**Background**

Repairers of radios, appliances and wiring solder one joint at a time, with minutes between. A bench iron keeps them waiting and then stays hot beside them. They need a corded soldering gun: a pistol-shaped tool that heats in seconds when the trigger is pulled and cools when it is released. We expect to sell 150,000 a year.

**Goals**

- Two heats, chosen by the hand that holds the gun: 100 W and 140 W input into a cold tip, each within 10%.
- The tip reaches 190 °C within 10 s on the higher heat.
- The point stands at least 90 mm ahead of the body, and its front 40 mm passes a 25 mm hole.
- A light on the work at both heats, replaceable without opening the gun.
- The user changes the tip with one ordinary hand tool.
- Trigger travel of at most 10 mm and force of at most 18 N, with the two heats told apart by feel.

**Constraints**

- 120 V, 60 Hz, from a two-pole NEMA 1-15 outlet without earth. Two layers of insulation between mains and any metal that can be touched.
- No 12 mm test finger may reach mains parts.
- Duty: 1 minute on, 4 minutes off, indoors.
- At most 260 x 170 x 55 mm, and 950 g without cord.
- At least 1.5 m of cord outside the gun, held against a pull of 156 N (35 lbf).
- A squeeze of 100 N on the fully pulled trigger does no harm.
- Factory cost of at most 16 dollars.

# The design

**Ten seconds from cold**

The heating time decides the principle. A solid copper bit 8 mm thick and 65 mm long, heated from behind by a cartridge, weighs 29 g. It takes 29 x 0.385 x 170 = 1,900 J to reach 190 °C, which is 14 s at 140 W even with no losses. So the tip has to be its own heater: a loop of copper wire that closes the single secondary turn of a transformer.

Wire 2.5 mm thick has a section of 4.91 mm². About 108 mm of it carries current, so its resistance is 0.0172 x 0.108 / 4.91 = 0.38 milliohm. The rest of the loop has to stay well below that. At 0.30 V and 0.655 milliohm in all, 460 A flows and about 137 W goes in. The tip takes 460² x 0.00038 = 80 W. It weighs about 5.1 g, so 190 °C needs 330 J, or 4 s without losses. I estimate 6 s with them.

Could the wire run straight back into the body? At the required 90 mm of reach it would be some 190 mm long and have 0.67 milliohm. With 0.2 for the rest, the input falls to 0.30² / 0.00087 = 103 W. I therefore carry the current out through two copper tubes, 10 mm across with a 1.5 mm wall, and leave 41 mm of wire beyond the nuts. The tubes have eight times the wire's section, stay cooler and are stiff. They lie 12.5 mm apart, so the hairpin in front of them is only 18.4 mm high.

**Iron within 950 grams**

At 60 Hz, 0.30 V a turn and 1.7 T, the core needs 0.30 / (4.44 x 60 x 1.7) = 662 mm². Stacked E and I laminations of the usual proportions, with a square centre leg of that area, weigh about 800 g. That leaves 150 g for everything else. A roll of strip does better: 19 layers of 0.5 mm, 70 mm long on an 18 mm bore, give 665 mm² and weigh about 450 g. The roll is 38 mm across and fits a body 48 mm wide.

Plain steel would cost less, but it would lose more and heat the windings. I take annealed silicon steel strip, M400-50A, with an estimated 3 W of iron loss.

The strip is coiled first and then spun in round the windings, so I leave 0.6 mm of room for that. The bore holds the primary below and a copper strap of 12 x 2.5 mm above. The strap turns round the core's rear end and comes back over its top. Its front ends are brazed to the tubes, which are pressed flat there. Each lap is 7.5 mm long, three strap thicknesses.

The primary has 400 turns for high heat and 460 for low. That gives 0.26 V and 105 W on low. A diode would be a cheaper way to halve the power, but its direct current would saturate the core. A tap costs only 60 turns more.

**Keeping the mains away from bare metal**

Barrels and lamp can be touched and have no earth. Polyester tape covers the primary from cheek to cheek of its bobbin. A 4 mm pressboard wedge then separates it from the strap, and a polycarbonate film from the lamp holder. The bobbin's cheeks reach 5 mm past each end of the core. Another polycarbonate film lines the bore. A 130 °C thermal fuse on the primary guards the winding.

**Two heats under one finger**

A thumb selector would need a second control and another opening. I use trigger travel instead. A cam closes the first microswitch at 3.2 mm, which gives low heat. A second cam changes over to the tap at 7.2 mm. The finger piece stops on the switch base at 8.5 mm.

The return spring gives 5 N at rest and 10 N when pulled. At 5 mm the finger piece meets a sprung plunger, and the force jumps from 7.8 to 11.2 N. The finger can rest against that step, about 2 mm from either switching point.

I could mould a switch with contacts of my own and open them 3 mm. Bought 5 A microswitches avoid that tooling and its approval, and carry only 1.1 A here. The surge as the core is switched on can reach 120 x 1.41 / 15 = 11 A, though, which their rating still has to cover. They open by only about 0.5 mm. I chose them for the cost, but so small a gap still has to be approved.

**A joint that carries 460 A and still comes apart**

Each barrel ends in a brass collar with an M8 x 0.75 thread and a side hole. The tip's leg passes through a hollow nut, and its end is bent into a hook that lies in the side hole. The nut's end squeezes the hook against the collar's floor. The nut's head stays 1.3 mm clear of the collar, so all its force goes into the contact. At 1 N m that is roughly 1 / (0.2 x 0.008) = 625 N. The nuts are 8 mm across flats.

**Shells that open in one direction**

The housing splits along the plane of the barrels. Both halves are PA6 with 30% glass, flame retardant, because hot barrels pass through the nose. At 150,000 a year they are injection moulded, with 2.4 mm walls, 1.4 mm ribs and 1.5° of draft outside. Vents, ribs and seam notches all open along the pull, so the tools need no slides. A tubular body with end caps would need them.

Four rubber pads clamp the core, and ribs with 0.6 mm of play catch it in a fall. Each half has nine vents of 20 x 3 mm. The lamp has its own winding of 8 turns on the core, so it lights at both heats. It stands in a well 29 mm wide and 13 mm high, where two fingertips can turn the bulb. Ribs close the well behind.

The bobbin, switch base and cover are moulded in flame-retardant PBT with glass, and the trigger and plunger in flame-retardant PA6. Collars and nuts are turned from free-cutting brass, and the tip and strap are bent from soft copper. The two springs are coiled from spring steel wire. I buy the microswitches, screws, pads, fuse, wire, E10 bulb and holder, splice, and the cord with its moulded plug and strain relief.

**Putting it together**

Strap, barrels and collars are brazed and plated as one piece. The wound bobbin and wedge go against the strap, the liner goes round them, and the core is spun in. The insulating strip, lamp winding and separator follow, then varnish and a bake at 110 °C. The fuse is taped on afterwards, because the bake would weaken it.

The switch is loaded from its open side and its cover staked on. Transformer, switch, lamp holder and cord are laid in the right half, and three screws close the left. Bulb, tip and label come last.

**Against the brief**

- **Input:** low is about 102 to 105 W. High is about 137 W with perfect joints and 132 W with my estimate for real ones. A tip 5 mm longer would add 0.0172 x 0.010 / 4.91 = 0.035 milliohm to the loop's 0.675 and take 5% off both heats. High would then be 126 W, which is the very limit, and scatter would put about half the guns below it. Both heats are to be tested.
- **190 °C in 10 s:** met by calculation, about 6 s. To be tested.
- **Reach:** met, 99 mm against 90. The front 40 mm is 18.4 mm high, for a 25 mm hole.
- **Light:** met. It works at both heats and the bulb unscrews from the front. Bent the other way up, the tip would have its nose 13.6 mm above the lower barrel's axis and in that barrel's shadow, and the light would fall on the work only from about 7 mm below it. As it is bent, the nose sits 2 x (13.6 - 6.25) = 14.7 mm lower, clear of that shadow. On low with a cold tip the bulb gets an estimated 1.8 V of its 2.2 V.
- **Tip change:** met with an 8 mm spanner. With a bare tip the user would also need pliers, so I have spare tips sold only with their nuts on and their ends bent. The nuts will want retightening now and then.
- **Trigger:** met for travel and force, 8.5 mm of 10 and about 15 N of 18. A step in the force separates the heats, but play and moulding scatter nearly fill the switches' window, so the switching of both heats is to be tested on the first shots and the trigger's cams corrected to suit.
- **Outlet:** met, with a 1-15P plug.
- **Insulation:** to be tested. Tape and wedge lie between primary and strap, and tape and film between primary and lamp holder. Those two are only about 3 mm apart, but creepage has to go round the film: 3.2 mm from the tape to its lower edge, 0.5 mm over that edge and 5.3 mm on to the holder, 9 mm in all.
- **Test finger:** vents are 3 mm wide against the finger's 12, the gap round the trigger is 0.3 mm and the lamp well is closed behind. Met by the sizes.
- **Duty:** to be tested. There is no thermostat, and I allow for up to 549 °C at the tip.
- **Size:** met, 225 x 150 x 48 mm within 260 x 170 x 55.
- **Mass:** met, about 825 g by estimate, against 950.
- **Cord:** met for length, about 1.7 m outside against 1.5. The strain relief is rated at 160 N; its bulkhead is to be tested.
- **100 N squeeze:** to be tested. The broad back of the finger piece takes it, not the cams or plunger.
- **Cost:** not costed, so the 16 dollars aren't shown. Bought switches and tools without slides in the housing serve it, but parts, labour and tools have to be priced at 150,000 a year before release.

Three weak spots remain. The small contact gap means that only the plug disconnects the gun fully. The approval body has to be asked whether it allows that; if not, switches that open 3 mm must replace these. A sideways knock of 10 N at the nose puts 10 x 41 / 3.07 = 134 MPa into the tip's two legs, and soft copper bends at that. A thicker wire, with nuts, collars and turns to match, has to be worked out. The left half may also bow by about 0.7 mm before the screws pull it flat, so the seam needs a look on the first shots.

design.py (build123d, millimetres) builds the pieces and their assembly, and ends with product, the parts list, where each made piece names the folder of its shop programs. Its other words: bodies: what moves as one, the first standing still; joins: how the copies of a body hold; joints: a tree, each at 0 in the pose drawn; flexible: thin and springy; stops: copies that meet at the end of a range; followers: pushed along until they touch; springs: their two ends; cables: drawn only; order: each copy with the way it comes from, and how far; show: about six seconds of the product at work; stands: false if it is held, hung or bolted down; set: formed after fitting; along: threaded on before the wire is fixed; in_place: wound, tied or threaded where it sits; yearly: how many are made in a year; spec: the ratings, loads, sizes and flows of such a product. Part 1 of 2:

FILE: design.py
import functools
import math

from build123d import *

# Gun frame: x = 0 at the nose, y = 0 on the lower barrel, z = 0 on the seam of the housing.

# Housing; outlines are (x, y, corner radius)
WALL, DRAFT, RIB, RIB_DRAFT, PLAY, WIDE_PLAY = 2.4, 1.5, 1.4, 0.6, 0.2, 0.3
HALF_W, GRIP_HALF_W = 24, 12.5  # half widths
TOP, BOTTOM, BUTT = 27, -28.5, -123
BODY_PLAN = [(0, BOTTOM, 6), (118.5, BOTTOM, 9), (124.5, 11, 14), (110, TOP, 12), (18, TOP, 40), (0, 24.5, 6)]
CREASE, CROWN = (13.5, 22.3), (-2.5, HALF_W)  # (y, z) of the edges of the label facet
NOSE_X, TAIL_X, END_AXIS_Z, BODY_EDGE = 22, 102, -18, 4  # the sides curve in toward nose and tail
GRIP_PLAN = [(28, -16, 6), (28, -55, 6), (51.5, -61, 8), (81.5, BUTT + 0.5, 6), (124, BUTT + 0.5, 6), (110, -85, 150), (86.5, -37, 10), (87.5, -16, 6)]
RAKE, GRIP_AXIS, GRIP_CROWN_R, GRIP_EDGE, BLEND = 25, (57.5, -30), 115, 5, 2.5
SCOOP_AT, SCOOP_R = (2.5, -42), 36  # finger room beside the trigger
PANEL_PLAN = [(39.5, -29), (83, -119), (116.5, -119), (104.5, -88), (81.5, -41), (81.5, -29)]
PANEL_H, GRIP_RIBS, GRIP_RIB_Y, GRIP_RIB_PITCH, GRIP_RIB_R, GRIP_RIB_H = 0.6, 24, -33.5, 3.5, 1.7, 0.7
FOOT = [(-114, 79.5, 119, 10), (-119, 78.5, 123, 13), (-121.5, 76.5, 125.5, 13.8), (BUTT, 76.5, 125.5, 13.8)]  # y, toe, heel, half width
VENT_AT, VENT_L, VENT_W, VENT_PITCH, VENT_ROW, GROOVE, GROOVE_X, GROOVE_TAIL = (32, -8), 20, 3, 23, 5, 0.7, 10, 4
LABEL_AT, LABEL_L, LABEL_W, LABEL_SLANT, LABEL_T = (60, 5), 61.5, 10.5, 30, 0.2
SCREWS = [(26, 14), (118.5, 5.5), (84, -80)]
WELL_D, SCREW_HEAD_D, SCREW_HEAD_H = 6.2, 5.5, 2.4
SEAT_Z, BOSS_D, SCREW_D, SCREW_L, PILOT_D, PILOT_DEPTHS = 10, 6.5, 2.9, 19, 2.4, (18, 15.5, 10.2)
LIP_H, LIP_IN, CRADLE_Z, CRADLE_PLAY, STOP_Z, STOP_L, LAP_RIB_X = 1.5, 1.2, 10, 0.6, 12, 9, 18
POCKET_RIB_X, POCKET_RIB_Y, POCKET_Z = (8, 23), (7, -7, -17), 5.5
PAD_D, PAD_T, PAD_SINK, PAD_X = 10, 3, 0.5, (42, 96)  # the core is clamped near each end between two rubber pads, squeezed by 0.6

# Secondary: barrels, collars, nuts, tip and strap
BARREL_D, BARREL_WALL, BARREL_PITCH, BARREL_X, BARREL_L, FLAT_L = 10, 1.5, 12.5, -42.5, 64.5, 7.5
DRAIN_D, DRAIN_AT = 2.5, 50  # lets flux and plating bath out of the barrel
COLLAR_D, COLLAR_L, SIDE_HOLE_D, SIDE_HOLE_AT = 11, 10.5, 3.2, 6
SPIGOT_D, SPIGOT_L, THREAD_D, THREAD_P, THREAD_L, TAP_DRILL, TAP_DRILL_L, MOUTH_D = 6.8, 5, 8, 0.75, 6.25, 7.2, 7.4, 8.4
NUT_AF, NUT_HEAD, NUT_FACE_D = 8, 4, 6.4
NUT_SHANK, NUT_BORE, NUT_SINK, RELIEF_D, RELIEF_W, CHAMFER = 6.4, 3.2, 0.4, 7, 1.3, 0.5  # tightened to 1 N m
TIP_D, TIP_NOSE, TIP_NOSE_R, TIP_BEND_R = 2.5, (-96, -1.1), 2.3, 6  # the nose is low, out of the barrel's shadow
TIP_END_R, TIP_END_H, TIP_SHIFT = 2.5, 5, 2  # shifted off centre, hooks 4.3 to 5.7 high pass the collars' threads
TIP_JOG, TIP_CRANK = (-78, -69), (-79, -64.5)  # x of the bends in the lower and the upper leg
CHISEL, LAND = 15, 0.8
STRAP_T, STRAP_W, STRAP_R, STRAP_JOG, STRAP_REAR = 2.5, 12, 5, (25, 30.5), 104.5

# Transformer: 665 mm2 of iron. High: 400 turns, 0.30 V, 460 A and 137 W into a cold tip. Low: 460 turns, 0.26 V and 105 W.
# On high the iron runs at 1.56 T with a hot tip and 1.68 T with none, and the primary loses 7 W at most in either case
CORE_X, CORE_Y, CORE_L, CORE_BORE, CORE_T, CORE_PITCH, CORE_TURNS = 36, 2, 70, 18, 0.5, 0.52, 19
CORE_ROOM = 0.6  # under the strap and in the bobbin's window, for spinning the roll in; its strip is cut to weight
BOBBIN_R, BOBBIN_WALL, CHEEK_L, COIL_W, COIL_L, COIL_CORNER, TAPE_T = 8.65, 0.8, 80, 14.6, 72, 1, 0.2
LAMP_COIL_W, LAMP_COIL_H, LAMP_COIL_ANGLE = 1.6, 0.8, 25
FUSE_L, FUSE_W, FUSE_T = 6.5, 6.2, 2.5
SHEET_T, STRIP_L, SEPARATOR_W, SEPARATOR_H, LINER_T, LINER_D, LINER_ARC, WEDGE_T = 0.5, 67, 28, 22, 0.25, 17.9, 356, 4

# Trigger and switch: x = 0 at the front of the switch, y = 0 on the trigger's centre line
SWITCH_AT = (47.5, -42)
TRIGGER_X, TRIGGER_BACK, TRIGGER_H, TRIGGER_W, TRIGGER_DIP, TRIGGER_RIM, TRIGGER_WEB = -21.5, -8.5, 26, 12.6, 2, 2, 3
SWITCH_L, SWITCH_TOP, SWITCH_FOOT, SWITCH_Z, SWITCH_WALL, SWITCH_R, SWITCH_DRAFT, BAY_X, TRAVEL = 30, 13.2, -25, 6.5, 1.6, 2, 1, (11.2, 34.8), 8.5
STEM_W, CARRIAGE, CARRIAGE_W, CHANNEL_W, HOLLOW_X, DECK_Z, RAIL_Z, SLIDE_PLAY = 7, (1.7, 18.2), 9.8, 7, 3.6, -1, -3, 0.15
CAM_Y, CAM_X, CAM_ANGLE = -7.7, (11.5, 7.5), 30  # the first cam switches on at 3.2 mm of travel, the second changes from low to high at 7.2
CAM_RISE = (0.1, 0.2)  # each cam makes up for the play of its switch on the drafted pins, and for the carriage's lean
SPRING_D, SPRING_WIRE, SPRING_X, SPRING_Z, SPRING_FREE = 6.4, 0.6, 9.4, 2.9, 28  # 5 to 10 N
STEP_AT, STEP_Y, STEP_WALL_X, STEP_SPRING_D, STEP_WIRE, STEP_FREE = 5, 7.6, 22, 4.4, 0.4, 29  # on low the trigger rests against a step of 3.4 N
PLUNGER_D, PLUNGER_TAIL_D, PLUNGER_COLLAR_D, PLUNGER_COLLAR_L, PLUNGER_STROKE = 3.2, 2.2, 4.6, 1.4, 4
STUDS, STUD, PIN, STUD_BOSS_D = [(4, 11.4), (18, 11.4)], (1.8, 3, 0.8), (2, 3.2, 0.8), 3  # shank, staked head, its height

# Subminiature snap-action microswitch 20 x 10 with roller lever, about the middle of its mounting holes
MICRO_X, MICRO_PRESSED = 23, 14.4  # with the play taken up, the cams hold the rollers midway between the operating point, 14.8, and the limit, 14
MICRO_L, MICRO_H, MICRO_T, MICRO_BELOW, MICRO_PITCH, MICRO_HOLE, BUTTON_X, BUTTON_D = 19.8, 10.2, 6.4, 2.9, 9.5, 2.35, -2.5, 2
LEVER_AT, LEVER_L, LEVER_W, LEVER_T, LEVER_LIFT, LEVER_SWING, ROLLER_D, ROLLER_RISE = (-8.6, 7.6, MICRO_T / 2), 16, 3.6, 0.3, 12.5, 10.5, 4.8, 3.4
COM, NO, NC, TERMINAL_L, TERMINAL_W, TERMINAL_T, EYE_D, EYE_Y = -8, 0.8, 8, 6.4, 3.2, 0.5, 1.6, -7.1

# Work light with an E10 base, aimed just under the lower collar, in a well that lets two fingertips turn it
LAMP_Y, LAMP_TILT, FINGER_WELL_W, FINGER_WELL_H = -16, 10, 29, 13
E10_D, E10_P, LENS_D, GLASS_D, GLASS_L, THREAD_END, BULB_L = 9.5, 1.814, 5.6, 8.8, 9, 19, 21.5
HOLDER_D, HOLDER_X, PLATE_T, PLATE_W, PLATE_L, TAG_T, TAG_W, TAG_L, TAG_ANGLE = 10.4, 12, 1.2, 11, 20, 0.4, 3, 10, 135

CORD_X, CORD_D, LEAD_D = 104.5, 2.8, 1.4
BUSH_Y, BUSH_HOLE, BUSH_FLATS, BUSH_PANEL, BUSH_FLANGE_D, BUSH_FLANGE_L = -111, 10, 9, 2, 13, 5
SPLICE_AT, SPLICE_D, SPLICE_L, SPLICE_MOUTH = (96, -75, -4), 8, 18, 7
PLUG_AT, PLUG_HEADING, PLUG_ROLL, PLUG_W, PLUG_D, PLUG_L, PLUG_NECK = (86, -254.5, 11.6), -30, 28, 21, 13, 23, 4
HOLLOW_AT, HOLLOW_L, HOLLOW_W, PLUG_RIBS, PLUG_RIB_PITCH = 13, 14, 8, 5, 2.5
BLADE_PITCH, BLADE_T, BLADE_L, BLADE_LIVE, BLADE_NEUTRAL, BLADE_HOLE_D, BLADE_HOLE_AT = 12.7, 1.52, 16.7, 6.35, 7.94, 3.2, 11.7
CORD_LOOPS = [
    (95, -137, 21), (70, -149, 11), (39, -166, 4), (-11, -191, 4), (-59, -220, 4), (-93, -242, 4), (-112, -239, 4), (-118, -227, 4), (-109, -212, 4),
    (-70, -190, 4), (-44, -166, 4), (-27, -143, 4), (-9, -126, 4), (19, -121, 4), (44, -117, 6), (62, -128, 9), (60, -142, 12), (43, -149, 15),
    (-2, -154, 17), (-43, -161, 14), (-75, -173, 12), (-84, -190, 11), (-98, -204, 11), (-108, -218, 10), (-99, -227, 10), (-79, -216, 10),
    (-54, -190, 9), (-27, -163, 8), (-3, -144, 8), (13, -141, 7), (17, -154, 7), (0, -168, 8), (-27, -188, 9), (-52, -205, 11), (-69, -223, 11),
    (-73, -238, 10), (-57, -246, 7), (-19, -235, 4), (23, -218, 4), (40, -201, 4), (31, -187, 6), (6, -187, 10), (-17, -193, 14), (-27, -190, 16),
    (-10, -177, 16), (14, -162, 14), (35, -156, 13), (52, -171, 12), (39, -188, 12), (10, -192, 13), (-12, -204, 14), (-37, -216, 15), (-59, -221, 17),
    (-96, -213, 18), (-110, -205, 19), (-101, -197, 19), (-79, -194, 20), (-38, -194, 22), (-2, -195, 21), (18, -203, 18), (41, -221, 15)]


def tan(degrees):
    return math.tan(math.radians(degrees))


UP = (Align.CENTER, Align.CENTER, Align.MIN)
ALONG = Rot(Y=90)  # a piece's z along the barrels
CORE_TOP = CORE_Y + CORE_BORE / 2 + (CORE_TURNS - 1) * CORE_PITCH + CORE_T
CORE_BOTTOM = 2 * CORE_Y - CORE_TOP - CORE_PITCH
CORE_MID = CORE_X + CORE_L / 2
COIL_H = BARREL_D / 2 - WEDGE_T - (CORE_Y - BOBBIN_R)  # bobbin, winding and tape reach up to the wedge
COIL_WINDOW = CORE_Y - BOBBIN_R - CORE_BOTTOM + CORE_ROOM
LAMP_COIL_IN, LAMP_COIL_OUT = BOBBIN_R, CORE_TOP - CORE_Y + 0.1  # radii of its window
COLLAR_X = BARREL_X - COLLAR_L
TIP_END_X = COLLAR_X + SIDE_HOLE_AT + (SIDE_HOLE_D - TIP_D) / 2  # the bent end bears on the side hole's rear edge
NUT_X = TIP_END_X - TIP_D / 2 - NUT_SHANK  # and the nut's end bears on the bent end
FLAT_W = math.pi * (BARREL_D - BARREL_WALL) / 2 + BARREL_WALL
SPRING_L = SWITCH_L - SWITCH_WALL - SPRING_X
STEP_SPRING_X = SWITCH_WALL + PLUNGER_COLLAR_L
STEP_SPRING_L = STEP_WALL_X - STEP_SPRING_X
MICRO_Y, SWITCH_CHIN = CAM_Y - MICRO_PRESSED, CAM_Y - 2 * PLAY - SWITCH_WALL
PINS = [(MICRO_X + s * MICRO_PITCH / 2, MICRO_Y) for s in (-1, 1)]
SWITCH_PLAN = [(*corner, SWITCH_R) for corner in ((0, SWITCH_TOP), (0, SWITCH_CHIN), (BAY_X[0], SWITCH_CHIN), (BAY_X[0], SWITCH_FOOT), (BAY_X[1], SWITCH_FOOT),
                                                  (BAY_X[1], CAM_Y + SWITCH_L - BAY_X[1]), (SWITCH_L, CAM_Y), (SWITCH_L, SWITCH_TOP))]
LAMP_AIM = Pos(Y=LAMP_Y) * Rot(Z=-LAMP_TILT)
LABEL_TILT = math.degrees(math.atan2(CREASE[1] - CROWN[1], CREASE[0] - CROWN[0]))
FACETS = [Pos(*LABEL_AT, s * (HALF_W + (LABEL_AT[1] - CROWN[0]) * tan(LABEL_TILT))) * Rot(X=90 - s * (90 - LABEL_TILT)) for s in (-1, 1)]  # right, left
LABEL_PLACE = FACETS[1] * Pos(Z=-LABEL_T)
PADS = [facet * Pos(x - LABEL_AT[0], 0, PAD_SINK - WALL) for facet in FACETS for x in PAD_X]  # two right, two left


def outline(corners, inset=0):
    """A face through (x, y) or (x, y, radius) corners, shrunk by inset."""
    with BuildSketch() as face:
        Polygon(*[c[:2] for c in corners], align=None)
        for x, y, r in (c for c in corners if len(c) == 3):
            fillet(face.vertices().sort_by_distance((x, y, 0))[0], r)
        if inset:
            offset(amount=-inset)
    return face.face()


def box(x0, x1, width, y=0):
    return outline([(x0, y - width / 2), (x1, y - width / 2), (x1, y + width / 2), (x0, y + width / 2)])


def slanted(length, width, angle):
    """A parallelogram about its middle, its top leaning forward."""
    lean = width / 2 * tan(angle)
    return outline([(lean - length / 2, -width / 2), (lean + length / 2, -width / 2), (length / 2 - lean, width / 2), (-length / 2 - lean, width / 2)])


def prism(face, z0, z1, draft=0):
    """The face extruded from z0 to z1, narrowing by the draft."""
    with BuildPart() as solid:
        extrude(Pos(Z=z0) * face, abs(z1 - z0), dir=(0, 0, math.copysign(1, z1 - z0)), taper=draft)
    return solid.part


def turned(profile):
    """A body of revolution about z through (r, z) corners."""
    with BuildPart() as solid:
        revolve(Plane.XZ * outline(profile), Axis.Z)
    return solid.part


def rod(d, x0, x1, y):
    """A cylinder along the barrels."""
    return Solid.make_cylinder(d / 2, x1 - x0, Plane((x0, y, 0), z_dir=(1, 0, 0)))


def post(at, d, z0, z1, draft=RIB_DRAFT):
    """A round boss or well, d across at z0, that widens upward by the draft."""
    return Solid.make_cone(d / 2, d / 2 + (z1 - z0) * tan(draft), z1 - z0, Plane((*at, z0)))


def rib(a, b, z=0, width=RIB):
    """A drafted rib from a to b, its free edge at z."""
    along = Vector(*b) - Vector(*a)
    return Pos(*a) * Rot(Z=math.degrees(math.atan2(along.Y, along.X))) * prism(box(0, along.length, width), z, HALF_W, -RIB_DRAFT)


def stud(d, head_d, head_h, grip, staked):
    """A drafted stud through a grip, d across at its top: with its staked head, or with the length that gives it."""
    root = d + 2 * grip * tan(RIB_DRAFT)
    if staked:
        return turned([(0, 0), (root / 2, 0), (d / 2, grip), (head_d / 2, grip), (head_d / 2, grip + head_h), (0, grip + head_h)])
    return post((0, 0), root, 0, grip + head_h * (head_d / d) ** 2, -RIB_DRAFT)


def grip_crown(inset):
    return Pos(*GRIP_AXIS, GRIP_HALF_W - GRIP_CROWN_R) * Rot(Z=RAKE) * Rot(X=90) * Solid.make_cylinder(GRIP_CROWN_R - inset, 200, Plane((0, 0, -50), x_dir=(0, -1, 0)))


def round_top(solid, radius):
    """Rounds the edge between the drafted walls and the crown."""
    walls = [f for f in solid.faces() if abs(f.normal_at().Z) < 0.1]
    return solid.fillet(radius, [e for f in walls for e in f.edges() if e.bounding_box().min.Z > 1])


@functools.cache
def body(inset=0):
    """The transformer's body above the seam, less inset all round: three facets that curve in at nose and tail."""
    side = Plane.YZ.offset(NOSE_X) * outline([(-36, END_AXIS_Z), (34, END_AXIS_Z), (34, 8), (*CREASE, 5), (*CROWN, 15), (-36, HALF_W)], inset)
    with BuildPart() as block:
        extrude(side, TAIL_X - NOSE_X, dir=(1, 0, 0))
        revolve(side, Axis((NOSE_X, 0, END_AXIS_Z), (0, -1, 0)), 80)
        revolve(Pos(X=TAIL_X - NOSE_X) * side, Axis((TAIL_X, 0, END_AXIS_Z), (0, 1, 0)), 80)
        add(prism(outline(BODY_PLAN, inset), 0, HALF_W + 1, DRAFT), mode=Mode.INTERSECT)
    return round_top(block.solid(), BODY_EDGE - inset)


@functools.cache
def hull(inset=0):
    """The body with the grip blended into it."""
    with BuildPart() as grip:
        add(prism(outline(GRIP_PLAN, inset), 0, GRIP_HALF_W + 1, DRAFT))
        add(grip_crown(inset), mode=Mode.INTERSECT)
    with BuildPart() as whole:
        add(body(inset))
        add(round_top(grip.solid(), GRIP_EDGE - inset))
        fillet([e for e in whole.edges(Select.NEW) if e.center().Z > 1], BLEND + inset)
        add(post(SCOOP_AT, 2 * (SCOOP_R + inset), 0, HALF_W, DRAFT), mode=Mode.SUBTRACT)
        add(body(inset))
    return whole.part


def grip_panel():
    """The raised, crowned panel of the grip with its ribs."""
    radius = GRIP_CROWN_R * (1 + tan(RAKE) ** 2)
    rows = [GRIP_RIB_Y - k * GRIP_RIB_PITCH for k in range(GRIP_RIBS)]
    with BuildPart() as bead:
        with BuildSketch(Plane.YZ.rotated((0, -12, 0))), Locations((0, radius)):
            Circle(GRIP_RIB_R)
        revolve(axis=Axis.Y, revolution_arc=24)
    with BuildPart() as panel:
        add(grip_crown(-PANEL_H))
        with Locations([(GRIP_AXIS[0] + (GRIP_AXIS[1] - y) * tan(RAKE), y, GRIP_HALF_W + PANEL_H + GRIP_RIB_H - GRIP_RIB_R - radius) for y in rows]):
            add(bead.part)
        add(prism(outline(PANEL_PLAN), 7, HALF_W, DRAFT), mode=Mode.INTERSECT)
    return panel.part


def foot():
    """The flared butt."""
    with BuildPart() as flare:
        loft([Pos(Y=y) * Rot(X=90 - DRAFT) * outline([(toe, 0), (heel, 0), (heel - z * tan(DRAFT), z, 8), (toe + z * tan(DRAFT), z, 8)]) for y, toe, heel, z in FOOT], ruled=True)
    return flare.part


def notches():
    """Openings on the seam: barrels, lamp, trigger and the flared cord exit."""
    x, y = SWITCH_AT
    with BuildPart() as cord:
        for at, more in ((BUTT + 4, 0.8), (BUTT + 1.5, 0.8), (BUTT - 0.5, 3.2)):
            with BuildSketch(Plane.XZ.offset(-at)), Locations((CORD_X, 0)):
                SlotOverall(2 * CORD_D + more, CORD_D + more, rotation=90)
        loft(ruled=True)
    with BuildPart() as well:
        half, top = FINGER_WELL_H / 2, FINGER_WELL_W / 2
        extrude(Plane.YZ.offset(-1) * Pos(LAMP_Y, 0) * outline([(-half - PLAY, -1), (half + PLAY, -1), (half, top, 5), (-half, top, 5)]), WALL + 2, dir=(1, 0, 0))
    return [*[rod(BARREL_D + 2 * PLAY, -1, WALL + 1, k * BARREL_PITCH) for k in (0, 1)], well.part, cord.part,
            prism(box(x - 14, x, TRIGGER_H + 2 * WIDE_PLAY, y), -2, TRIGGER_W / 2 + WIDE_PLAY, RIB_DRAFT)]

def seats():
    """Ribs that hold core, barrels, lamp holder and cord"""
    vent_x, vent_y = VENT_AT
    with BuildPart() as ribs:
        for k in (1, 2):  # the core's cradles run under the bars between the vents
            x = vent_x + k * VENT_PITCH - (VENT_PITCH - VENT_L) / 2
            add(rib((x + 8 * tan(RAKE), vent_y - 8), (x - 35 * tan(RAKE), vent_y + 35), CRADLE_Z))
        add([rib((x, CORE_Y), (x + length, CORE_Y), STOP_Z) for x, length in ((CORE_X, -STOP_L), (CORE_X + CORE_L, STOP_L))])
        add(rod(CORE_TOP - CORE_BOTTOM + 2 * CRADLE_PLAY, CORE_X - WIDE_PLAY, CORE_X + CORE_L + WIDE_PLAY, (CORE_TOP + CORE_BOTTOM) / 2), mode=Mode.SUBTRACT)
        add(rib((LAP_RIB_X, -4), (LAP_RIB_X, TOP), 3))  # forks the brazed laps against a knock or the wrench
        for k in (0, 1):
            lap = box(LAP_RIB_X - RIB, LAP_RIB_X + RIB, 2 * (BARREL_WALL + WIDE_PLAY) + STRAP_T, k * BARREL_PITCH + (BARREL_D + STRAP_T) / 2 - BARREL_WALL)
            add(prism(lap, 0, FLAT_W / 2 + WIDE_PLAY), mode=Mode.SUBTRACT)
        x, y = HOLDER_X + 2, LAMP_Y + FINGER_WELL_H / 2 + RIB
        add([rib((x, BOTTOM), (x, y + RIB / 2)), rib((0, y), (x, y))])  # the back and the roof of the lamp's well
        add([LAMP_AIM * rib((x + at * tan(LAMP_TILT), at), (BULB_L + PLATE_T + RIB, at), 7.5) for at in (-3, 3)])
        add(LAMP_AIM * rod(HOLDER_D + 2 * PLAY, GLASS_L, BULB_L, 0), mode=Mode.SUBTRACT)
        add(LAMP_AIM * prism(box(BULB_L - PLAY, BULB_L + PLATE_T + PLAY, PLATE_W), 0, PLATE_L / 2 + PLAY), mode=Mode.SUBTRACT)
        y = BUSH_Y + BUSH_PANEL / 2 + 0.05
        add(rib((CORD_X - 35, y), (CORD_X + 20, y), 0, BUSH_PANEL - PLAY))  # takes the cord's bushing in a hole with two flats
        with BuildSketch(Plane.XZ.offset(-y)), Locations((CORD_X, 0)):
            Circle(BUSH_HOLE / 2)
            Rectangle(BUSH_FLATS, BUSH_HOLE + 1, mode=Mode.INTERSECT)
        extrude(amount=BUSH_PANEL, both=True, mode=Mode.SUBTRACT)
    return ribs.part


@functools.cache
def shell():
    """The wall that both halves share, with grip ribs, grooves and vents."""
    vent_x, vent_y = VENT_AT
    with BuildPart() as half:
        add([hull(), grip_panel(), foot()])
        add(hull(WALL), mode=Mode.SUBTRACT)
        add(notches(), mode=Mode.SUBTRACT)
        grooves, vents = [], []
        for row in range(3):
            x, y = vent_x + row * VENT_ROW * tan(RAKE), vent_y - row * VENT_ROW
            end = x + 2 * VENT_PITCH + VENT_L + GROOVE_TAIL
            grooves.append(prism(Pos((GROOVE_X + end) / 2, y) * slanted(end - GROOVE_X, VENT_W, RAKE), HALF_W - 4, HALF_W + 1) - body(GROOVE))
            vents += [prism(Pos(x + VENT_L / 2 + k * VENT_PITCH, y) * slanted(VENT_L, VENT_W, RAKE), HALF_W - WALL - 0.5, HALF_W) for k in range(3)]
        add(grooves + vents, mode=Mode.SUBTRACT)
        add([at * Solid.make_cylinder(PAD_D / 2 + PLAY, 1, -Plane.XY) for at in PADS[2:]], mode=Mode.SUBTRACT)
    return half.part


def fittings(wells):
    """Seats, screw bosses, and the pocket for the switch"""
    x, y = SWITCH_AT
    with BuildPart() as inside:
        add([rib((x - 1.8, y + at), (x + BAY_X[1] + 2.8, y + at), POCKET_Z) for at in POCKET_RIB_Y])
        add([rib((x + at, y + SWITCH_FOOT - 1.6), (x + at, y + SWITCH_TOP + 1.6), POCKET_Z) for at in POCKET_RIB_X])
        add(prism(Pos(x, y) * outline(SWITCH_PLAN, -PLAY), 0, SWITCH_Z + SWITCH_WALL + PLAY, RIB_DRAFT), mode=Mode.SUBTRACT)
        add(prism(box(x - 3, x + 1, TRIGGER_H, y), 0, TRIGGER_W / 2 + WIDE_PLAY), mode=Mode.SUBTRACT)
        add([seats(), *[post(at, BOSS_D, 0, HALF_W) for at in SCREWS]])
        if wells:
            add([post(at, WELL_D + 3.2, SEAT_Z - 2, HALF_W) for at in SCREWS])
        add(hull(GROOVE + 1), mode=Mode.INTERSECT)
    return inside.part


def seam(inset):
    """The outline of the hull on the seam."""
    with BuildSketch() as plan:
        add(outline(GRIP_PLAN, inset))
        with Locations(SCOOP_AT):
            Circle(SCOOP_R + inset, mode=Mode.SUBTRACT)
        add(outline(BODY_PLAN, inset))
        fillet(plan.vertices().sort_by_distance((GRIP_PLAN[-1][0], BOTTOM + inset, 0))[0], BLEND + inset)
    return plan.face()


def make_housing_left():
    with BuildPart() as half:
        add([shell(), fittings(True)])
        add(prism(seam(LIP_IN) - seam(WALL + 0.1), 0, LIP_H + 0.2), mode=Mode.SUBTRACT)  # rebate for the lip
        add([post(at, WELL_D, SEAT_Z, HALF_W) for at in SCREWS], mode=Mode.SUBTRACT)
        with Locations(SCREWS):
            Cylinder(SCREW_D / 2 + PLAY, SEAT_Z, align=UP, mode=Mode.SUBTRACT)
        add(LABEL_PLACE * prism(slanted(LABEL_L + 0.6, LABEL_W + 0.5, LABEL_SLANT), 0, 1), mode=Mode.SUBTRACT)
    return half.part


def make_housing_right():
    with BuildPart() as lip:
        add(prism(seam(LIP_IN + PLAY) - seam(WALL - 0.05), -LIP_H, 0))
        add([prism(box(b.min.X, b.max.X, b.size.Y, b.center().Y), -2, 1) for b in (n.bounding_box() for n in notches())], mode=Mode.SUBTRACT)
    with BuildPart() as half:
        add([shell(), fittings(False), lip.part])
        add([post(at, PILOT_D, 0, depth, -RIB_DRAFT) for at, depth in zip(SCREWS, PILOT_DEPTHS)], mode=Mode.SUBTRACT)
        mirror(about=Plane.XY, mode=Mode.REPLACE)
    return half.part


def make_label():
    """Its print is left off."""
    with BuildPart() as label:
        extrude(slanted(LABEL_L, LABEL_W, LABEL_SLANT), LABEL_T)
    return label.part


def make_pad():
    return turned([(0, 0), (PAD_D / 2, 0), (0.42 * PAD_D, -PAD_T), (0, -PAD_T)])


def make_screw():
    r, head = SCREW_D / 2, SCREW_HEAD_D / 2
    with BuildPart() as screw:
        add(turned([(0, -SCREW_L), (0.3, -SCREW_L), (r, 0.8 * SCREW_D - SCREW_L), (r, 0), (head, 0), (head, SCREW_HEAD_H, 1.2), (0, SCREW_HEAD_H)]))
        add([Rot(Z=a) * prism(box(-r, r, 0.8), SCREW_HEAD_H, 0.9, 8) for a in (0, 90)], mode=Mode.SUBTRACT)  # cross recess
    return screw.part


def make_barrel():
    """Copper tube along z."""
    # The rear end is pressed flat, flush with the +y side
    run = 1.2 * BARREL_D
    round_l, flat_y = BARREL_L - FLAT_L - run, BARREL_D / 2 - BARREL_WALL
    with BuildPart() as tube:
        Cylinder(BARREL_D / 2, round_l, align=UP)
        with BuildSketch(Plane.XY.offset(round_l + run)), Locations((0, flat_y)):
            SlotOverall(FLAT_W, 2 * BARREL_WALL)
        extrude(amount=FLAT_L)
        for wall, mode in ((0, Mode.ADD), (BARREL_WALL, Mode.SUBTRACT)):
            with BuildSketch(Plane.XY.offset(round_l)):
                Circle(BARREL_D / 2 - wall)
            with BuildSketch(Plane.XY.offset(round_l + run)), Locations((0, flat_y)):
                SlotOverall(FLAT_W - 2 * wall, max(2 * (BARREL_WALL - wall), 0.05))
            loft(mode=mode)
        Cylinder(BARREL_D / 2 - BARREL_WALL, round_l, align=UP, mode=Mode.SUBTRACT)
        with Locations(Plane((0, BARREL_D / 2, DRAIN_AT), z_dir=(0, 1, 0))):
            Hole(DRAIN_D / 2, 2 * BARREL_WALL)
    return tube.part


def strap_path():
    lap_x, low, high = BARREL_X + BARREL_L - FLAT_L, (BARREL_D + STRAP_T) / 2, CORE_TOP + CORE_ROOM + STRAP_T / 2
    with BuildLine() as path:
        Line((lap_x, low), (STRAP_REAR, low))
        TangentArc((STRAP_REAR, low), (STRAP_REAR, high), tangent=(1, 0))
        FilletPolyline((STRAP_REAR, high), (STRAP_JOG[1], high), (STRAP_JOG[0], low + BARREL_PITCH), (lap_x, low + BARREL_PITCH), radius=STRAP_R)
    return path.wire()


def make_strap():
    """The flat part of the secondary, through the core and back over it."""
    path = strap_path()
    with BuildPart() as strap:
        with BuildSketch(Plane(path @ 0, x_dir=(0, 0, 1), z_dir=path % 0)):
            Rectangle(STRAP_W, STRAP_T)
        sweep(path=path)
    return strap.part


def make_collar():
    """Along z from its front face; thread M8 x 0.75. The side hole runs on as a groove in the flat floor, and the nut squeezes the tip's hook into it."""
    r, end = COLLAR_D / 2, COLLAR_L + SPIGOT_L
    with BuildPart() as collar:
        add(turned([(MOUTH_D / 2, 0), (r - CHAMFER, 0), (r, CHAMFER), (r, COLLAR_L), (SPIGOT_D / 2, COLLAR_L), (SPIGOT_D / 2, end), (SIDE_HOLE_D / 2, end),
                    (SIDE_HOLE_D / 2, TAP_DRILL_L), (TAP_DRILL / 2, TAP_DRILL_L), (TAP_DRILL / 2, THREAD_L), (THREAD_D / 2, THREAD_L), (THREAD_D / 2, (MOUTH_D - THREAD_D) / 2)]))
        with Locations(Plane((0, 0, SIDE_HOLE_AT), z_dir=(-1, 0, 0))):
            Cylinder(SIDE_HOLE_D / 2, r + 1, align=UP, mode=Mode.SUBTRACT)
    return collar.part


def make_tip_nut():
    """Along z from the underside of its head; thread M8 x 0.75. Its end has a land 1.5 wide, and the countersink beds on the bend of the tip."""
    r, bore, corner = THREAD_D / 2, NUT_BORE / 2, NUT_AF * 0.6
    with BuildPart() as nut:
        add(turned([(bore, -NUT_HEAD), (NUT_FACE_D / 2, -NUT_HEAD), (corner, corner - NUT_FACE_D / 2 - NUT_HEAD), (corner, 0), (bore, 0)]))
        with BuildSketch():
            RegularPolygon(NUT_AF / 2, 6, major_radius=False)
        extrude(amount=-NUT_HEAD, mode=Mode.INTERSECT)
        add(turned([(bore, 0), (RELIEF_D / 2, 0), (RELIEF_D / 2, RELIEF_W), (r, RELIEF_W), (r, NUT_SHANK - CHAMFER), (r - CHAMFER, NUT_SHANK), (bore + NUT_SINK, NUT_SHANK), (bore, NUT_SHANK - NUT_SINK)]))
    return nut.part


def tip_path(fitted=True):
    """Lower leg, nose, upper leg. The ends are straight as made, and are bent to hooks once the nuts are on."""
    x, y = TIP_NOSE
    legs = [[(x, y - TIP_NOSE_R), (TIP_JOG[0], y - TIP_NOSE_R), (TIP_JOG[1], 0)], [(x, y + TIP_NOSE_R), (TIP_CRANK[0], y + TIP_NOSE_R), (TIP_CRANK[1], BARREL_PITCH)]]
    with BuildLine() as path:
        TangentArc(legs[0][0], legs[1][0], tangent=(-1, 0))
        for leg in legs:
            root = Vector(TIP_END_X - TIP_END_R, leg[-1][1])
            if fitted:
                FilletPolyline(*leg, root, radius=TIP_BEND_R)
                bend = TangentArc(root, root + (TIP_END_R, 0, TIP_END_R), tangent=(1, 0, 0))
                Line(bend @ 1, (TIP_END_X, root.Y, TIP_END_H))
            else:
                FilletPolyline(*leg, root + (TIP_END_H + (math.pi / 2 - 1) * TIP_END_R, 0), radius=TIP_BEND_R)
    return path.wire()


def make_tip(fitted=True):
    path, nose = tip_path(fitted), TIP_NOSE[0] - TIP_NOSE_R - TIP_D / 2
    with BuildPart() as tip:
        with BuildSketch(Plane(path @ 0, z_dir=path % 0)):
            Circle(TIP_D / 2)
        sweep(path=path)
        for s in (1, -1):
            split(bisect_by=Plane((nose, 0, s * LAND / 2), z_dir=(tan(CHISEL), 0, -s)))
    return tip.part


def core_path():
    """Half turns about z, each half a pitch larger than the last."""
    with BuildLine() as path:
        for k in range(2 * CORE_TURNS):
            CenterArc((0, -CORE_PITCH / 2 * (k % 2)), (CORE_BORE + CORE_T + k * CORE_PITCH) / 2, 180 * (k % 2) - 90, 180)
    return path.wire()


def make_core():
    """A roll of strip."""
    path = core_path()
    with BuildPart() as core:
        with BuildSketch(Plane(path @ 0, x_dir=(0, 0, 1), z_dir=path % 0)):
            Rectangle(CORE_L, CORE_T)
        sweep(path=path)
    return core.part


def oblong(inset, inner, outer):
    """A ring round the bobbin's window, from inner to outer. Its back follows the core's bore and its sides are flat, both less inset."""
    with BuildSketch(Plane.YZ) as section:
        with Locations((COIL_WINDOW / 2 + BOBBIN_R, 0)):
            Circle(BOBBIN_R - inset)
        add(box(COIL_WINDOW / 2 + inner, COIL_WINDOW / 2 + outer, COIL_W + 2 * (BOBBIN_WALL - inset)), mode=Mode.INTERSECT)
    with BuildPart() as ring:
        with BuildSketch(mode=Mode.PRIVATE) as window:
            RectangleRounded(COIL_L, COIL_WINDOW, COIL_CORNER)
        sweep(section.sketch.face(), window.wire())
    return ring.part


def make_bobbin():
    """Along the core its cheeks rise beside the wedge and reach 5 past each end: 5 mm of creepage from the mains to core and strap."""
    with BuildPart() as bobbin:
        add(oblong(0, -1, COIL_H))
        with Locations([(0, COIL_WINDOW / 2 + BOBBIN_R, s * (COIL_W + BOBBIN_WALL) / 2) for s in (-1, 1)]):
            Box(CHEEK_L, 2 * (COIL_H + WEDGE_T - BOBBIN_R), BOBBIN_WALL)
        add(oblong(BOBBIN_WALL, 0, BOBBIN_R), mode=Mode.SUBTRACT)
    return bobbin.part


def make_primary():
    return oblong(BOBBIN_WALL, 0, COIL_H - TAPE_T)


def make_coil_tape():
    """Covers the winding from cheek to cheek and anchors its sleeved leads."""
    return oblong(BOBBIN_WALL, COIL_H - TAPE_T, COIL_H)


def make_thermal_fuse():
    with BuildPart() as fuse:
        Box(FUSE_L, FUSE_W, FUSE_T, align=UP)
        fillet(fuse.edges().group_by(Axis.Z)[-1], 0.5)
    return fuse.part


def make_coil_separator():
    """Flame-retardant shield between the nose of the primary and the lamp holder."""
    with BuildPart() as separator:
        Box(SEPARATOR_W, SEPARATOR_H, SHEET_T, align=UP)
    return separator.part


def make_lamp_winding():
    """Threaded round the finished core on the side of the strap, away from the mains."""
    with BuildPart() as coil:
        with BuildSketch():
            for grow, mode in ((LAMP_COIL_H, Mode.ADD), (0, Mode.SUBTRACT)):
                RectangleRounded(COIL_L + 2 * grow, LAMP_COIL_OUT - LAMP_COIL_IN + 2 * grow, COIL_CORNER + grow, mode=mode)
        extrude(amount=LAMP_COIL_W / 2, both=True)
    return coil.part


def make_core_liner():
    """Film rolled about z; it binds bobbin, wedge and strap, and its seam lies over the strap."""
    with BuildPart() as liner:
        with BuildSketch(Plane.XZ.rotated((0, 0, 270 - LINER_ARC / 2))), Locations(((LINER_D - LINER_T) / 2, 0)):
            Rectangle(LINER_T, CORE_L)
        revolve(axis=Axis.Z, revolution_arc=LINER_ARC)
    return liner.part


def make_wedge():
    """Pressboard between primary and strap, held between the bobbin's cheeks."""
    with BuildPart() as wedge:
        Box(CHEEK_L, COIL_W - PLAY, WEDGE_T, align=UP)
    return wedge.part


def make_insulating_strip():
    """Slid between core and strap once the core is wound."""
    with BuildPart() as strip:
        Box(STRIP_L, STRAP_W, SHEET_T, align=UP)
    return strip.part


def trigger_plan(end, width, inset=0):
    """Finger piece, stem and a carriage of that width."""
    top = TRIGGER_H / 2
    with BuildSketch() as plan:
        with BuildLine():
            ThreePointArc((TRIGGER_X, top - 3), (TRIGGER_X + TRIGGER_DIP, -1), (TRIGGER_X, 1 - top))
            Polyline((TRIGGER_X, 1 - top), (TRIGGER_X + 0.5, -top), (TRIGGER_BACK, -top), (TRIGGER_BACK, top), (TRIGGER_X + TRIGGER_DIP, top), (TRIGGER_X, top - 3))
        make_face()
        add([box(TRIGGER_BACK, CARRIAGE[0], STEM_W), box(CARRIAGE[0], end, width)])
        if inset:
            offset(amount=-inset, kind=Kind.INTERSECTION)
    return plan.face()


def cam(x, rise):
    """A land under the carriage that rises so much as far as x, and the ramp that leads the roller on to it."""
    y = -CARRIAGE_W / 2
    return outline([(CARRIAGE[0], y), (CARRIAGE[0], CAM_Y), (x, CAM_Y - rise), (x + (y - CAM_Y + rise) / tan(CAM_ANGLE), y)])


def make_trigger():
    """The carriage has two cams side by side, a channel for the spring on one side, and one for the base's rails on the other"""
    z = TRIGGER_W / 2
    with BuildPart() as trigger:
        for s, x, rise in zip((-1, 1), CAM_X, CAM_RISE):
            add(prism((trigger_plan(CARRIAGE[1], CARRIAGE_W) + cam(x, rise)).face(), DECK_Z, s * z, RIB_DRAFT))
        for s in (1, -1):  # pockets leave a rim and a web
            add(prism(trigger_plan(HOLLOW_X, STEM_W, TRIGGER_RIM), s * z, s * TRIGGER_WEB / 2, RIB_DRAFT), mode=Mode.SUBTRACT)
        for x0, x1 in ((HOLLOW_X, SPRING_X - SWITCH_WALL), (SPRING_X, SWITCH_L)):  # the carriage is cored out ahead of the spring's channel
            add(prism(box(x0, x1, CHANNEL_W), SPRING_Z - SPRING_D / 2 - 0.1, z, -RIB_DRAFT), mode=Mode.SUBTRACT)
        add(prism(box(HOLLOW_X, SWITCH_L, CHANNEL_W), RAIL_Z + CHAMFER, -z, -RIB_DRAFT), mode=Mode.SUBTRACT)
    return trigger.part


def make_step_plunger():
    """Along x from the front of the switch. Its spring holds the collar against the wall until the finger piece meets the nose."""
    r, tail, collar, shoulder, nose, end = PLUNGER_D / 2, PLUNGER_TAIL_D / 2, PLUNGER_COLLAR_D / 2, STEP_WALL_X - PLUNGER_STROKE, TRIGGER_BACK + STEP_AT, STEP_WALL_X + SWITCH_WALL
    with BuildPart() as plunger:
        revolve(outline([(nose, 0), (nose, r, 0.5), (SWITCH_WALL, r), (SWITCH_WALL, collar), (STEP_SPRING_X, collar), (STEP_SPRING_X, r), (shoulder, r), (shoulder, tail), (end, tail), (end, 0)]), Axis.X)
    return plunger.part

def switch_room():
    """The room in the switch base, and its openings for stem, plunger and terminals."""
    with BuildPart() as room:
        add(prism(outline(SWITCH_PLAN, SWITCH_WALL - 0.05), SWITCH_Z, -SWITCH_Z, RIB_DRAFT))
        add(prism(box(-1, SWITCH_WALL + 1, STEM_W + SLIDE_PLAY), -SWITCH_Z, SWITCH_Z, -RIB_DRAFT))
        add(prism(box(-1, SWITCH_WALL + 1, PLUNGER_D + 2 * SLIDE_PLAY, STEP_Y), SPRING_Z - PLUNGER_D / 2 - SLIDE_PLAY, SWITCH_Z, -RIB_DRAFT))
        add(prism(box(BAY_X[0] + SWITCH_WALL, BAY_X[1] - SWITCH_WALL, 2 * SWITCH_WALL + 1, SWITCH_FOOT), -SWITCH_Z, SWITCH_Z, -RIB_DRAFT))
    return room.part


def make_switch_base(staked=True):
    """A tray with the seats of both springs and both stops of the trigger, so that it is loaded open and the cover goes on without force."""
    rear, low, top = SWITCH_L - SWITCH_WALL, CARRIAGE_W / 2 + WIDE_PLAY, SWITCH_TOP - 1
    with BuildPart() as base:
        add(prism(outline(SWITCH_PLAN), SWITCH_Z, -SWITCH_Z - SWITCH_WALL, SWITCH_DRAFT))
        add(switch_room(), mode=Mode.SUBTRACT)
        for s in (-1, 1):  # rails for the carriage, and ribs that seat the spring
            add(prism(box(HOLLOW_X + TRAVEL + 2 * PLAY, rear + 1, RIB, s * ((CHANNEL_W - RIB) / 2 - SLIDE_PLAY)), -SWITCH_Z, RAIL_Z, RIB_DRAFT))
            add(prism(box(CARRIAGE[1] + TRAVEL + 2 * PLAY, rear + 1, RIB, s * (CHANNEL_W + RIB - 2 * PLAY) / 2), -SWITCH_Z, SWITCH_Z, RIB_DRAFT))
        add(prism(box(STEP_WALL_X, STEP_WALL_X + SWITCH_WALL, top - low, (top + low) / 2), -SWITCH_Z, SWITCH_Z, RIB_DRAFT))
        add(prism(box(STEP_WALL_X - 1, STEP_WALL_X + 2, PLUNGER_TAIL_D + 2 * SLIDE_PLAY, STEP_Y), SPRING_Z - PLUNGER_TAIL_D / 2 - SLIDE_PLAY, SWITCH_Z, -RIB_DRAFT), mode=Mode.SUBTRACT)
        add([post(at, STUD_BOSS_D, -SWITCH_Z, SWITCH_Z, -RIB_DRAFT) for at in STUDS])
        add([Pos(*at, SWITCH_Z) * stud(*STUD, SWITCH_WALL, staked) for at in STUDS])
        add([Pos(*at, -SWITCH_Z) * stud(*PIN, 2 * SWITCH_Z + SWITCH_WALL, staked) for at in PINS])
    return base.part


def make_switch_cover():
    """A flat lid; two tongues close the slots over the plunger."""
    with BuildPart() as cover:
        add(prism(outline(SWITCH_PLAN), SWITCH_Z, SWITCH_Z + SWITCH_WALL, SWITCH_DRAFT))
        for x, d in ((0, PLUNGER_D), (STEP_WALL_X, PLUNGER_TAIL_D)):
            add(prism(box(x + PLAY, x + SWITCH_WALL - PLAY, d, STEP_Y), SWITCH_Z, SPRING_Z + d / 2 + SLIDE_PLAY, RIB_DRAFT))
        for places, (d, *_) in ((STUDS, STUD), (PINS, PIN)):
            with Locations(places):
                Hole(d / 2 + 0.1, 2 * SWITCH_Z)
    return cover.part


def make_spring(d=SPRING_D, wire=SPRING_WIRE, length=SPRING_L):
    with BuildPart() as spring:
        Cylinder(d / 2, length, align=UP)
        Hole(d / 2 - wire)
    return spring.part


def make_microswitch_case():
    top = MICRO_H - MICRO_BELOW
    with BuildPart() as case:
        with Locations((0, top - MICRO_H / 2)):
            Box(MICRO_L, MICRO_H, MICRO_T, align=UP)
        chamfer(case.edges().filter_by(Axis.Z), 0.4)
        with GridLocations(MICRO_PITCH, 0, 2, 1):
            Hole(MICRO_HOLE / 2, MICRO_T)
        with Locations((BUTTON_X, top - 1.4, MICRO_T / 2)):
            Box(BUTTON_D + 0.9, 2.8, BUTTON_D + 0.1, mode=Mode.SUBTRACT)  # the button's guide
        with Locations(LEVER_AT):
            Cylinder(0.65, LEVER_W + 0.2, mode=Mode.SUBTRACT)  # groove for the lever's hinge
        with BuildSketch(Plane.XY.offset(MICRO_T - 1.2)), Locations((0, top - MICRO_H / 2)):
            Rectangle(MICRO_L, MICRO_H)
            Rectangle(MICRO_L - 0.4, MICRO_H - 0.4, mode=Mode.SUBTRACT)
        extrude(amount=0.15, mode=Mode.SUBTRACT)  # joint of case and cover
    return case.part


def make_microswitch_lever():
    top, foot = LEVER_AT[1] + (BUTTON_X - LEVER_AT[0]) * tan(LEVER_LIFT) - 0.1, MICRO_H - MICRO_BELOW - 1
    with BuildPart() as lever:
        with Locations(Pos(*LEVER_AT) * Rot(Z=LEVER_LIFT)):
            Cylinder(0.6, LEVER_W)
            Box(LEVER_L, LEVER_T, LEVER_W, align=(Align.MIN, Align.CENTER, Align.CENTER))
            with Locations([(LEVER_L, ROLLER_RISE / 2 + LEVER_T, s * (LEVER_W - LEVER_T) / 2) for s in (-1, 1)]):
                Box(2, ROLLER_RISE + 3 * LEVER_T, LEVER_T)
            with Locations((LEVER_L, ROLLER_RISE)):
                Cylinder(ROLLER_D / 2, LEVER_W - 2 * LEVER_T)
                Cylinder(0.6, LEVER_W + 0.4)
        with Locations((BUTTON_X, (top + foot) / 2, MICRO_T / 2)):
            Cylinder(BUTTON_D / 2, top - foot, rotation=(90, 0, 0))  # the button, which follows the lever
    return lever.part


def make_microswitch_terminals():
    with BuildPart() as terminals:
        with Locations([(x, -MICRO_BELOW - TERMINAL_L / 2, MICRO_T / 2) for x in (COM, NO, NC)]):
            Box(TERMINAL_T, TERMINAL_L, TERMINAL_W)
        with Locations((0, EYE_Y, MICRO_T / 2)):
            Cylinder(EYE_D / 2, MICRO_L, rotation=(0, 90, 0), mode=Mode.SUBTRACT)
    return terminals.part


def make_bulb_glass():
    return turned([(0, 0), (LENS_D / 2, 0, 2.5), (LENS_D / 2, 3), (GLASS_D / 2, 5, 2), (GLASS_D / 2, GLASS_L), (0, GLASS_L)])


def make_bulb_cap():
    return turned([(0, GLASS_L), (E10_D / 2, GLASS_L), (E10_D / 2, THREAD_END), (TAG_W / 2, BULB_L), (0, BULB_L)])


def make_holder_shell():
    with BuildPart() as holder:
        add(turned([(E10_D / 2, HOLDER_X), (HOLDER_D / 2, HOLDER_X), (HOLDER_D / 2, BULB_L), (E10_D / 2, BULB_L)]))
        add(Rot(Z=90) * prism(box(E10_D / 2, TAG_L, TAG_W), BULB_L - TAG_T, BULB_L))
    return holder.part


def make_holder_plate():
    with BuildPart() as plate:
        add(prism(box(-PLATE_L / 2, PLATE_L / 2, PLATE_W), BULB_L, BULB_L + PLATE_T))
        Hole(TAG_W / 2, 2 * BULB_L)
    return plate.part


def make_holder_contact():
    with BuildPart() as contact:
        with Locations((0, 0, BULB_L)):
            Cylinder(TAG_W / 2, PLATE_T, align=UP)
        add(Rot(Z=TAG_ANGLE) * prism(box(-2, TAG_L, TAG_W), BULB_L + PLATE_T, BULB_L + PLATE_T + TAG_T))
    return contact.part


def make_splice():
    r, crimp = SPLICE_D / 2, SPLICE_D / 3
    return turned([(r - 0.5, 0), (r, 0), (r, SPLICE_MOUTH), (crimp, SPLICE_MOUTH + 3), (crimp, SPLICE_L, 2), (0, SPLICE_L), (0, SPLICE_MOUTH), (r - 0.5, SPLICE_MOUTH)])


def make_bushing():
    """Strain relief, moulded on the cord. The bulkhead lies between its two flanges, behind z = 0, and two flats keep it from turning."""
    neck = BUSH_PANEL + 0.1
    with BuildPart() as bushing:
        with BuildSketch():
            Circle((BUSH_HOLE - PLAY) / 2)
            Rectangle(BUSH_HOLE, BUSH_FLATS - PLAY, mode=Mode.INTERSECT)
        extrude(amount=-neck)
        with Locations((0, 0, 0), (0, 0, -neck - BUSH_FLANGE_L)):
            Cylinder(BUSH_FLANGE_D / 2, BUSH_FLANGE_L, align=UP)
        with BuildSketch():
            SlotOverall(2 * CORD_D, CORD_D)
        extrude(amount=neck + BUSH_FLANGE_L, both=True, mode=Mode.SUBTRACT)
    return bushing.part


def make_plug_body():
    """Its face lies on z = 0; each narrow side has a ribbed finger hollow."""
    with BuildPart() as plug:
        with BuildSketch():
            RectangleRounded(PLUG_W, PLUG_D, 2)
        extrude(amount=PLUG_L)
        fillet(plug.edges().group_by(Axis.Z)[-1], 1.5)
        with BuildSketch(Plane.XY.offset(PLUG_L)):
            RectangleRounded(2 * CORD_D + 5, CORD_D + 5, 2)
        extrude(amount=PLUG_NECK)
        for s in (-1, 1):
            with Locations((s * PLUG_W / 2, 0, HOLLOW_AT)):
                Box(2, HOLLOW_W, HOLLOW_L, mode=Mode.SUBTRACT)
                with Locations([(-s, 0, PLUG_RIB_PITCH * (k - PLUG_RIBS // 2)) for k in range(PLUG_RIBS)]):
                    Cylinder(0.7, HOLLOW_W - 1, rotation=(90, 0, 0))
    return plug.part


def make_plug_blades():
    with BuildPart() as blades:
        for x, wide in ((-BLADE_PITCH / 2, BLADE_NEUTRAL), (BLADE_PITCH / 2, BLADE_LIVE)):
            with BuildSketch(Plane.YZ.offset(x)):
                add(outline([(-wide / 2, 0), (-wide / 2, -BLADE_L, 2), (wide / 2, -BLADE_L, 2), (wide / 2, 0)]))
                with Locations((0, -BLADE_HOLE_AT)):
                    Circle(BLADE_HOLE_D / 2, mode=Mode.SUBTRACT)
            extrude(amount=BLADE_T / 2, both=True)
    return blades.part


# Places in the product
GUN = Pos(Z=HALF_W)
SWITCH = GUN * Pos(*SWITCH_AT)
MICROS = [SWITCH * Pos(MICRO_X, MICRO_Y, z) * Rot(Y=180) for z in (0, MICRO_T)]  # on and off, low and high
CORE = GUN * Pos(CORE_MID, CORE_Y)
COIL = CORE * Pos(Y=-BOBBIN_R - COIL_WINDOW / 2)
COIL_Y = CORE_BOTTOM - CORE_ROOM - COIL_H
LAMP_COIL = CORE * Rot(X=LAMP_COIL_ANGLE) * Pos(Y=(LAMP_COIL_IN + LAMP_COIL_OUT) / 2)
LAMP = GUN * LAMP_AIM * ALONG
FUSE = GUN * Pos(CORE_MID, COIL_Y) * Rot(X=90)
SPLICE = GUN * Pos(*SPLICE_AT) * Rot(Z=RAKE) * Rot(X=90)
PLUG = Pos(*PLUG_AT) * Rot(Z=PLUG_HEADING) * Rot(X=PLUG_ROLL) * Rot(Y=-90)

if __name__ == "__main__":
    barrel, collar, nut, screw = make_barrel(), make_collar(), make_tip_nut(), make_screw()
    legs = [GUN * Pos(Y=k * BARREL_PITCH) for k in (0, 1)]
    assembly = Compound(children=[
        GUN * make_housing_right(),  # Housing right-1
        GUN * make_housing_left(),  # Housing left-1
        GUN * LABEL_PLACE * make_label(),  # Label-1
        *[GUN * at * make_pad() for at in PADS],  # Core pad
        *[GUN * Pos(*at, SEAT_Z) * screw for at in SCREWS],  # Screw
        *[leg * Pos(X=BARREL_X) * ALONG * barrel for leg in legs],  # Barrel
        *[leg * Pos(X=COLLAR_X) * ALONG * collar for leg in legs],  # Collar
        *[leg * Pos(X=NUT_X) * ALONG * Rot(Z=30) * nut for leg in legs],  # Tip nut
        GUN * make_tip(),  # Tip-1
        GUN * make_strap(),  # Secondary strap-1
        CORE * ALONG * make_core(),  # Core-1
        CORE * ALONG * make_core_liner(),  # Core liner-1
        COIL * make_bobbin(),  # Bobbin-1
        COIL * make_primary(),  # Primary winding-1
        COIL * make_coil_tape(),  # Coil tape-1
        GUN * Pos(CORE_MID - COIL_L / 2 - COIL_H, COIL_Y + SHEET_T + SEPARATOR_H / 2) * Rot(Y=-90) * make_coil_separator(),  # Coil separator-1
        LAMP_COIL * make_lamp_winding(),  # Lamp winding-1
        FUSE * make_thermal_fuse(),  # Thermal fuse-1
        GUN * Pos(CORE_MID, BARREL_D / 2) * Rot(X=90) * make_wedge(),  # Wedge-1
        GUN * Pos(CORE_MID, CORE_TOP + CORE_ROOM) * Rot(X=90) * make_insulating_strip(),  # Insulating strip-1
        SWITCH * make_switch_base(),  # Switch base-1
        SWITCH * make_switch_cover(),  # Switch cover-1
        *[at * make_microswitch_case() for at in MICROS],  # Microswitch case
        *[at * make_microswitch_lever() for at in MICROS],  # Microswitch lever
        *[at * make_microswitch_terminals() for at in MICROS],  # Microswitch terminals
        SWITCH * make_trigger(),  # Trigger-1
        SWITCH * Pos(SPRING_X, 0, SPRING_Z) * ALONG * make_spring(),  # Return spring-1
        SWITCH * Pos(0, STEP_Y, SPRING_Z) * make_step_plunger(),  # Step plunger-1
        SWITCH * Pos(STEP_SPRING_X, STEP_Y, SPRING_Z) * ALONG * make_spring(STEP_SPRING_D, STEP_WIRE, STEP_SPRING_L),  # Step spring-1
        LAMP * make_bulb_glass(),  # Bulb glass-1
        LAMP * make_bulb_cap(),  # Bulb cap-1
        LAMP * make_holder_shell(),  # Lamp holder shell-1
        LAMP * make_holder_plate(),  # Lamp holder plate-1
        LAMP * make_holder_contact(),  # Lamp holder contact-1
        SPLICE * make_splice(),  # Splice-1
        GUN * Pos(CORD_X, BUSH_Y) * Rot(X=90) * Rot(Z=90) * make_bushing(),  # Strain relief bushing-1
        PLUG * make_plug_body(),  # Plug body-1
        PLUG * make_plug_blades(),  # Plug blades-1
    ])


def point(place, *xyz):
    return (place * Pos(*xyz)).position
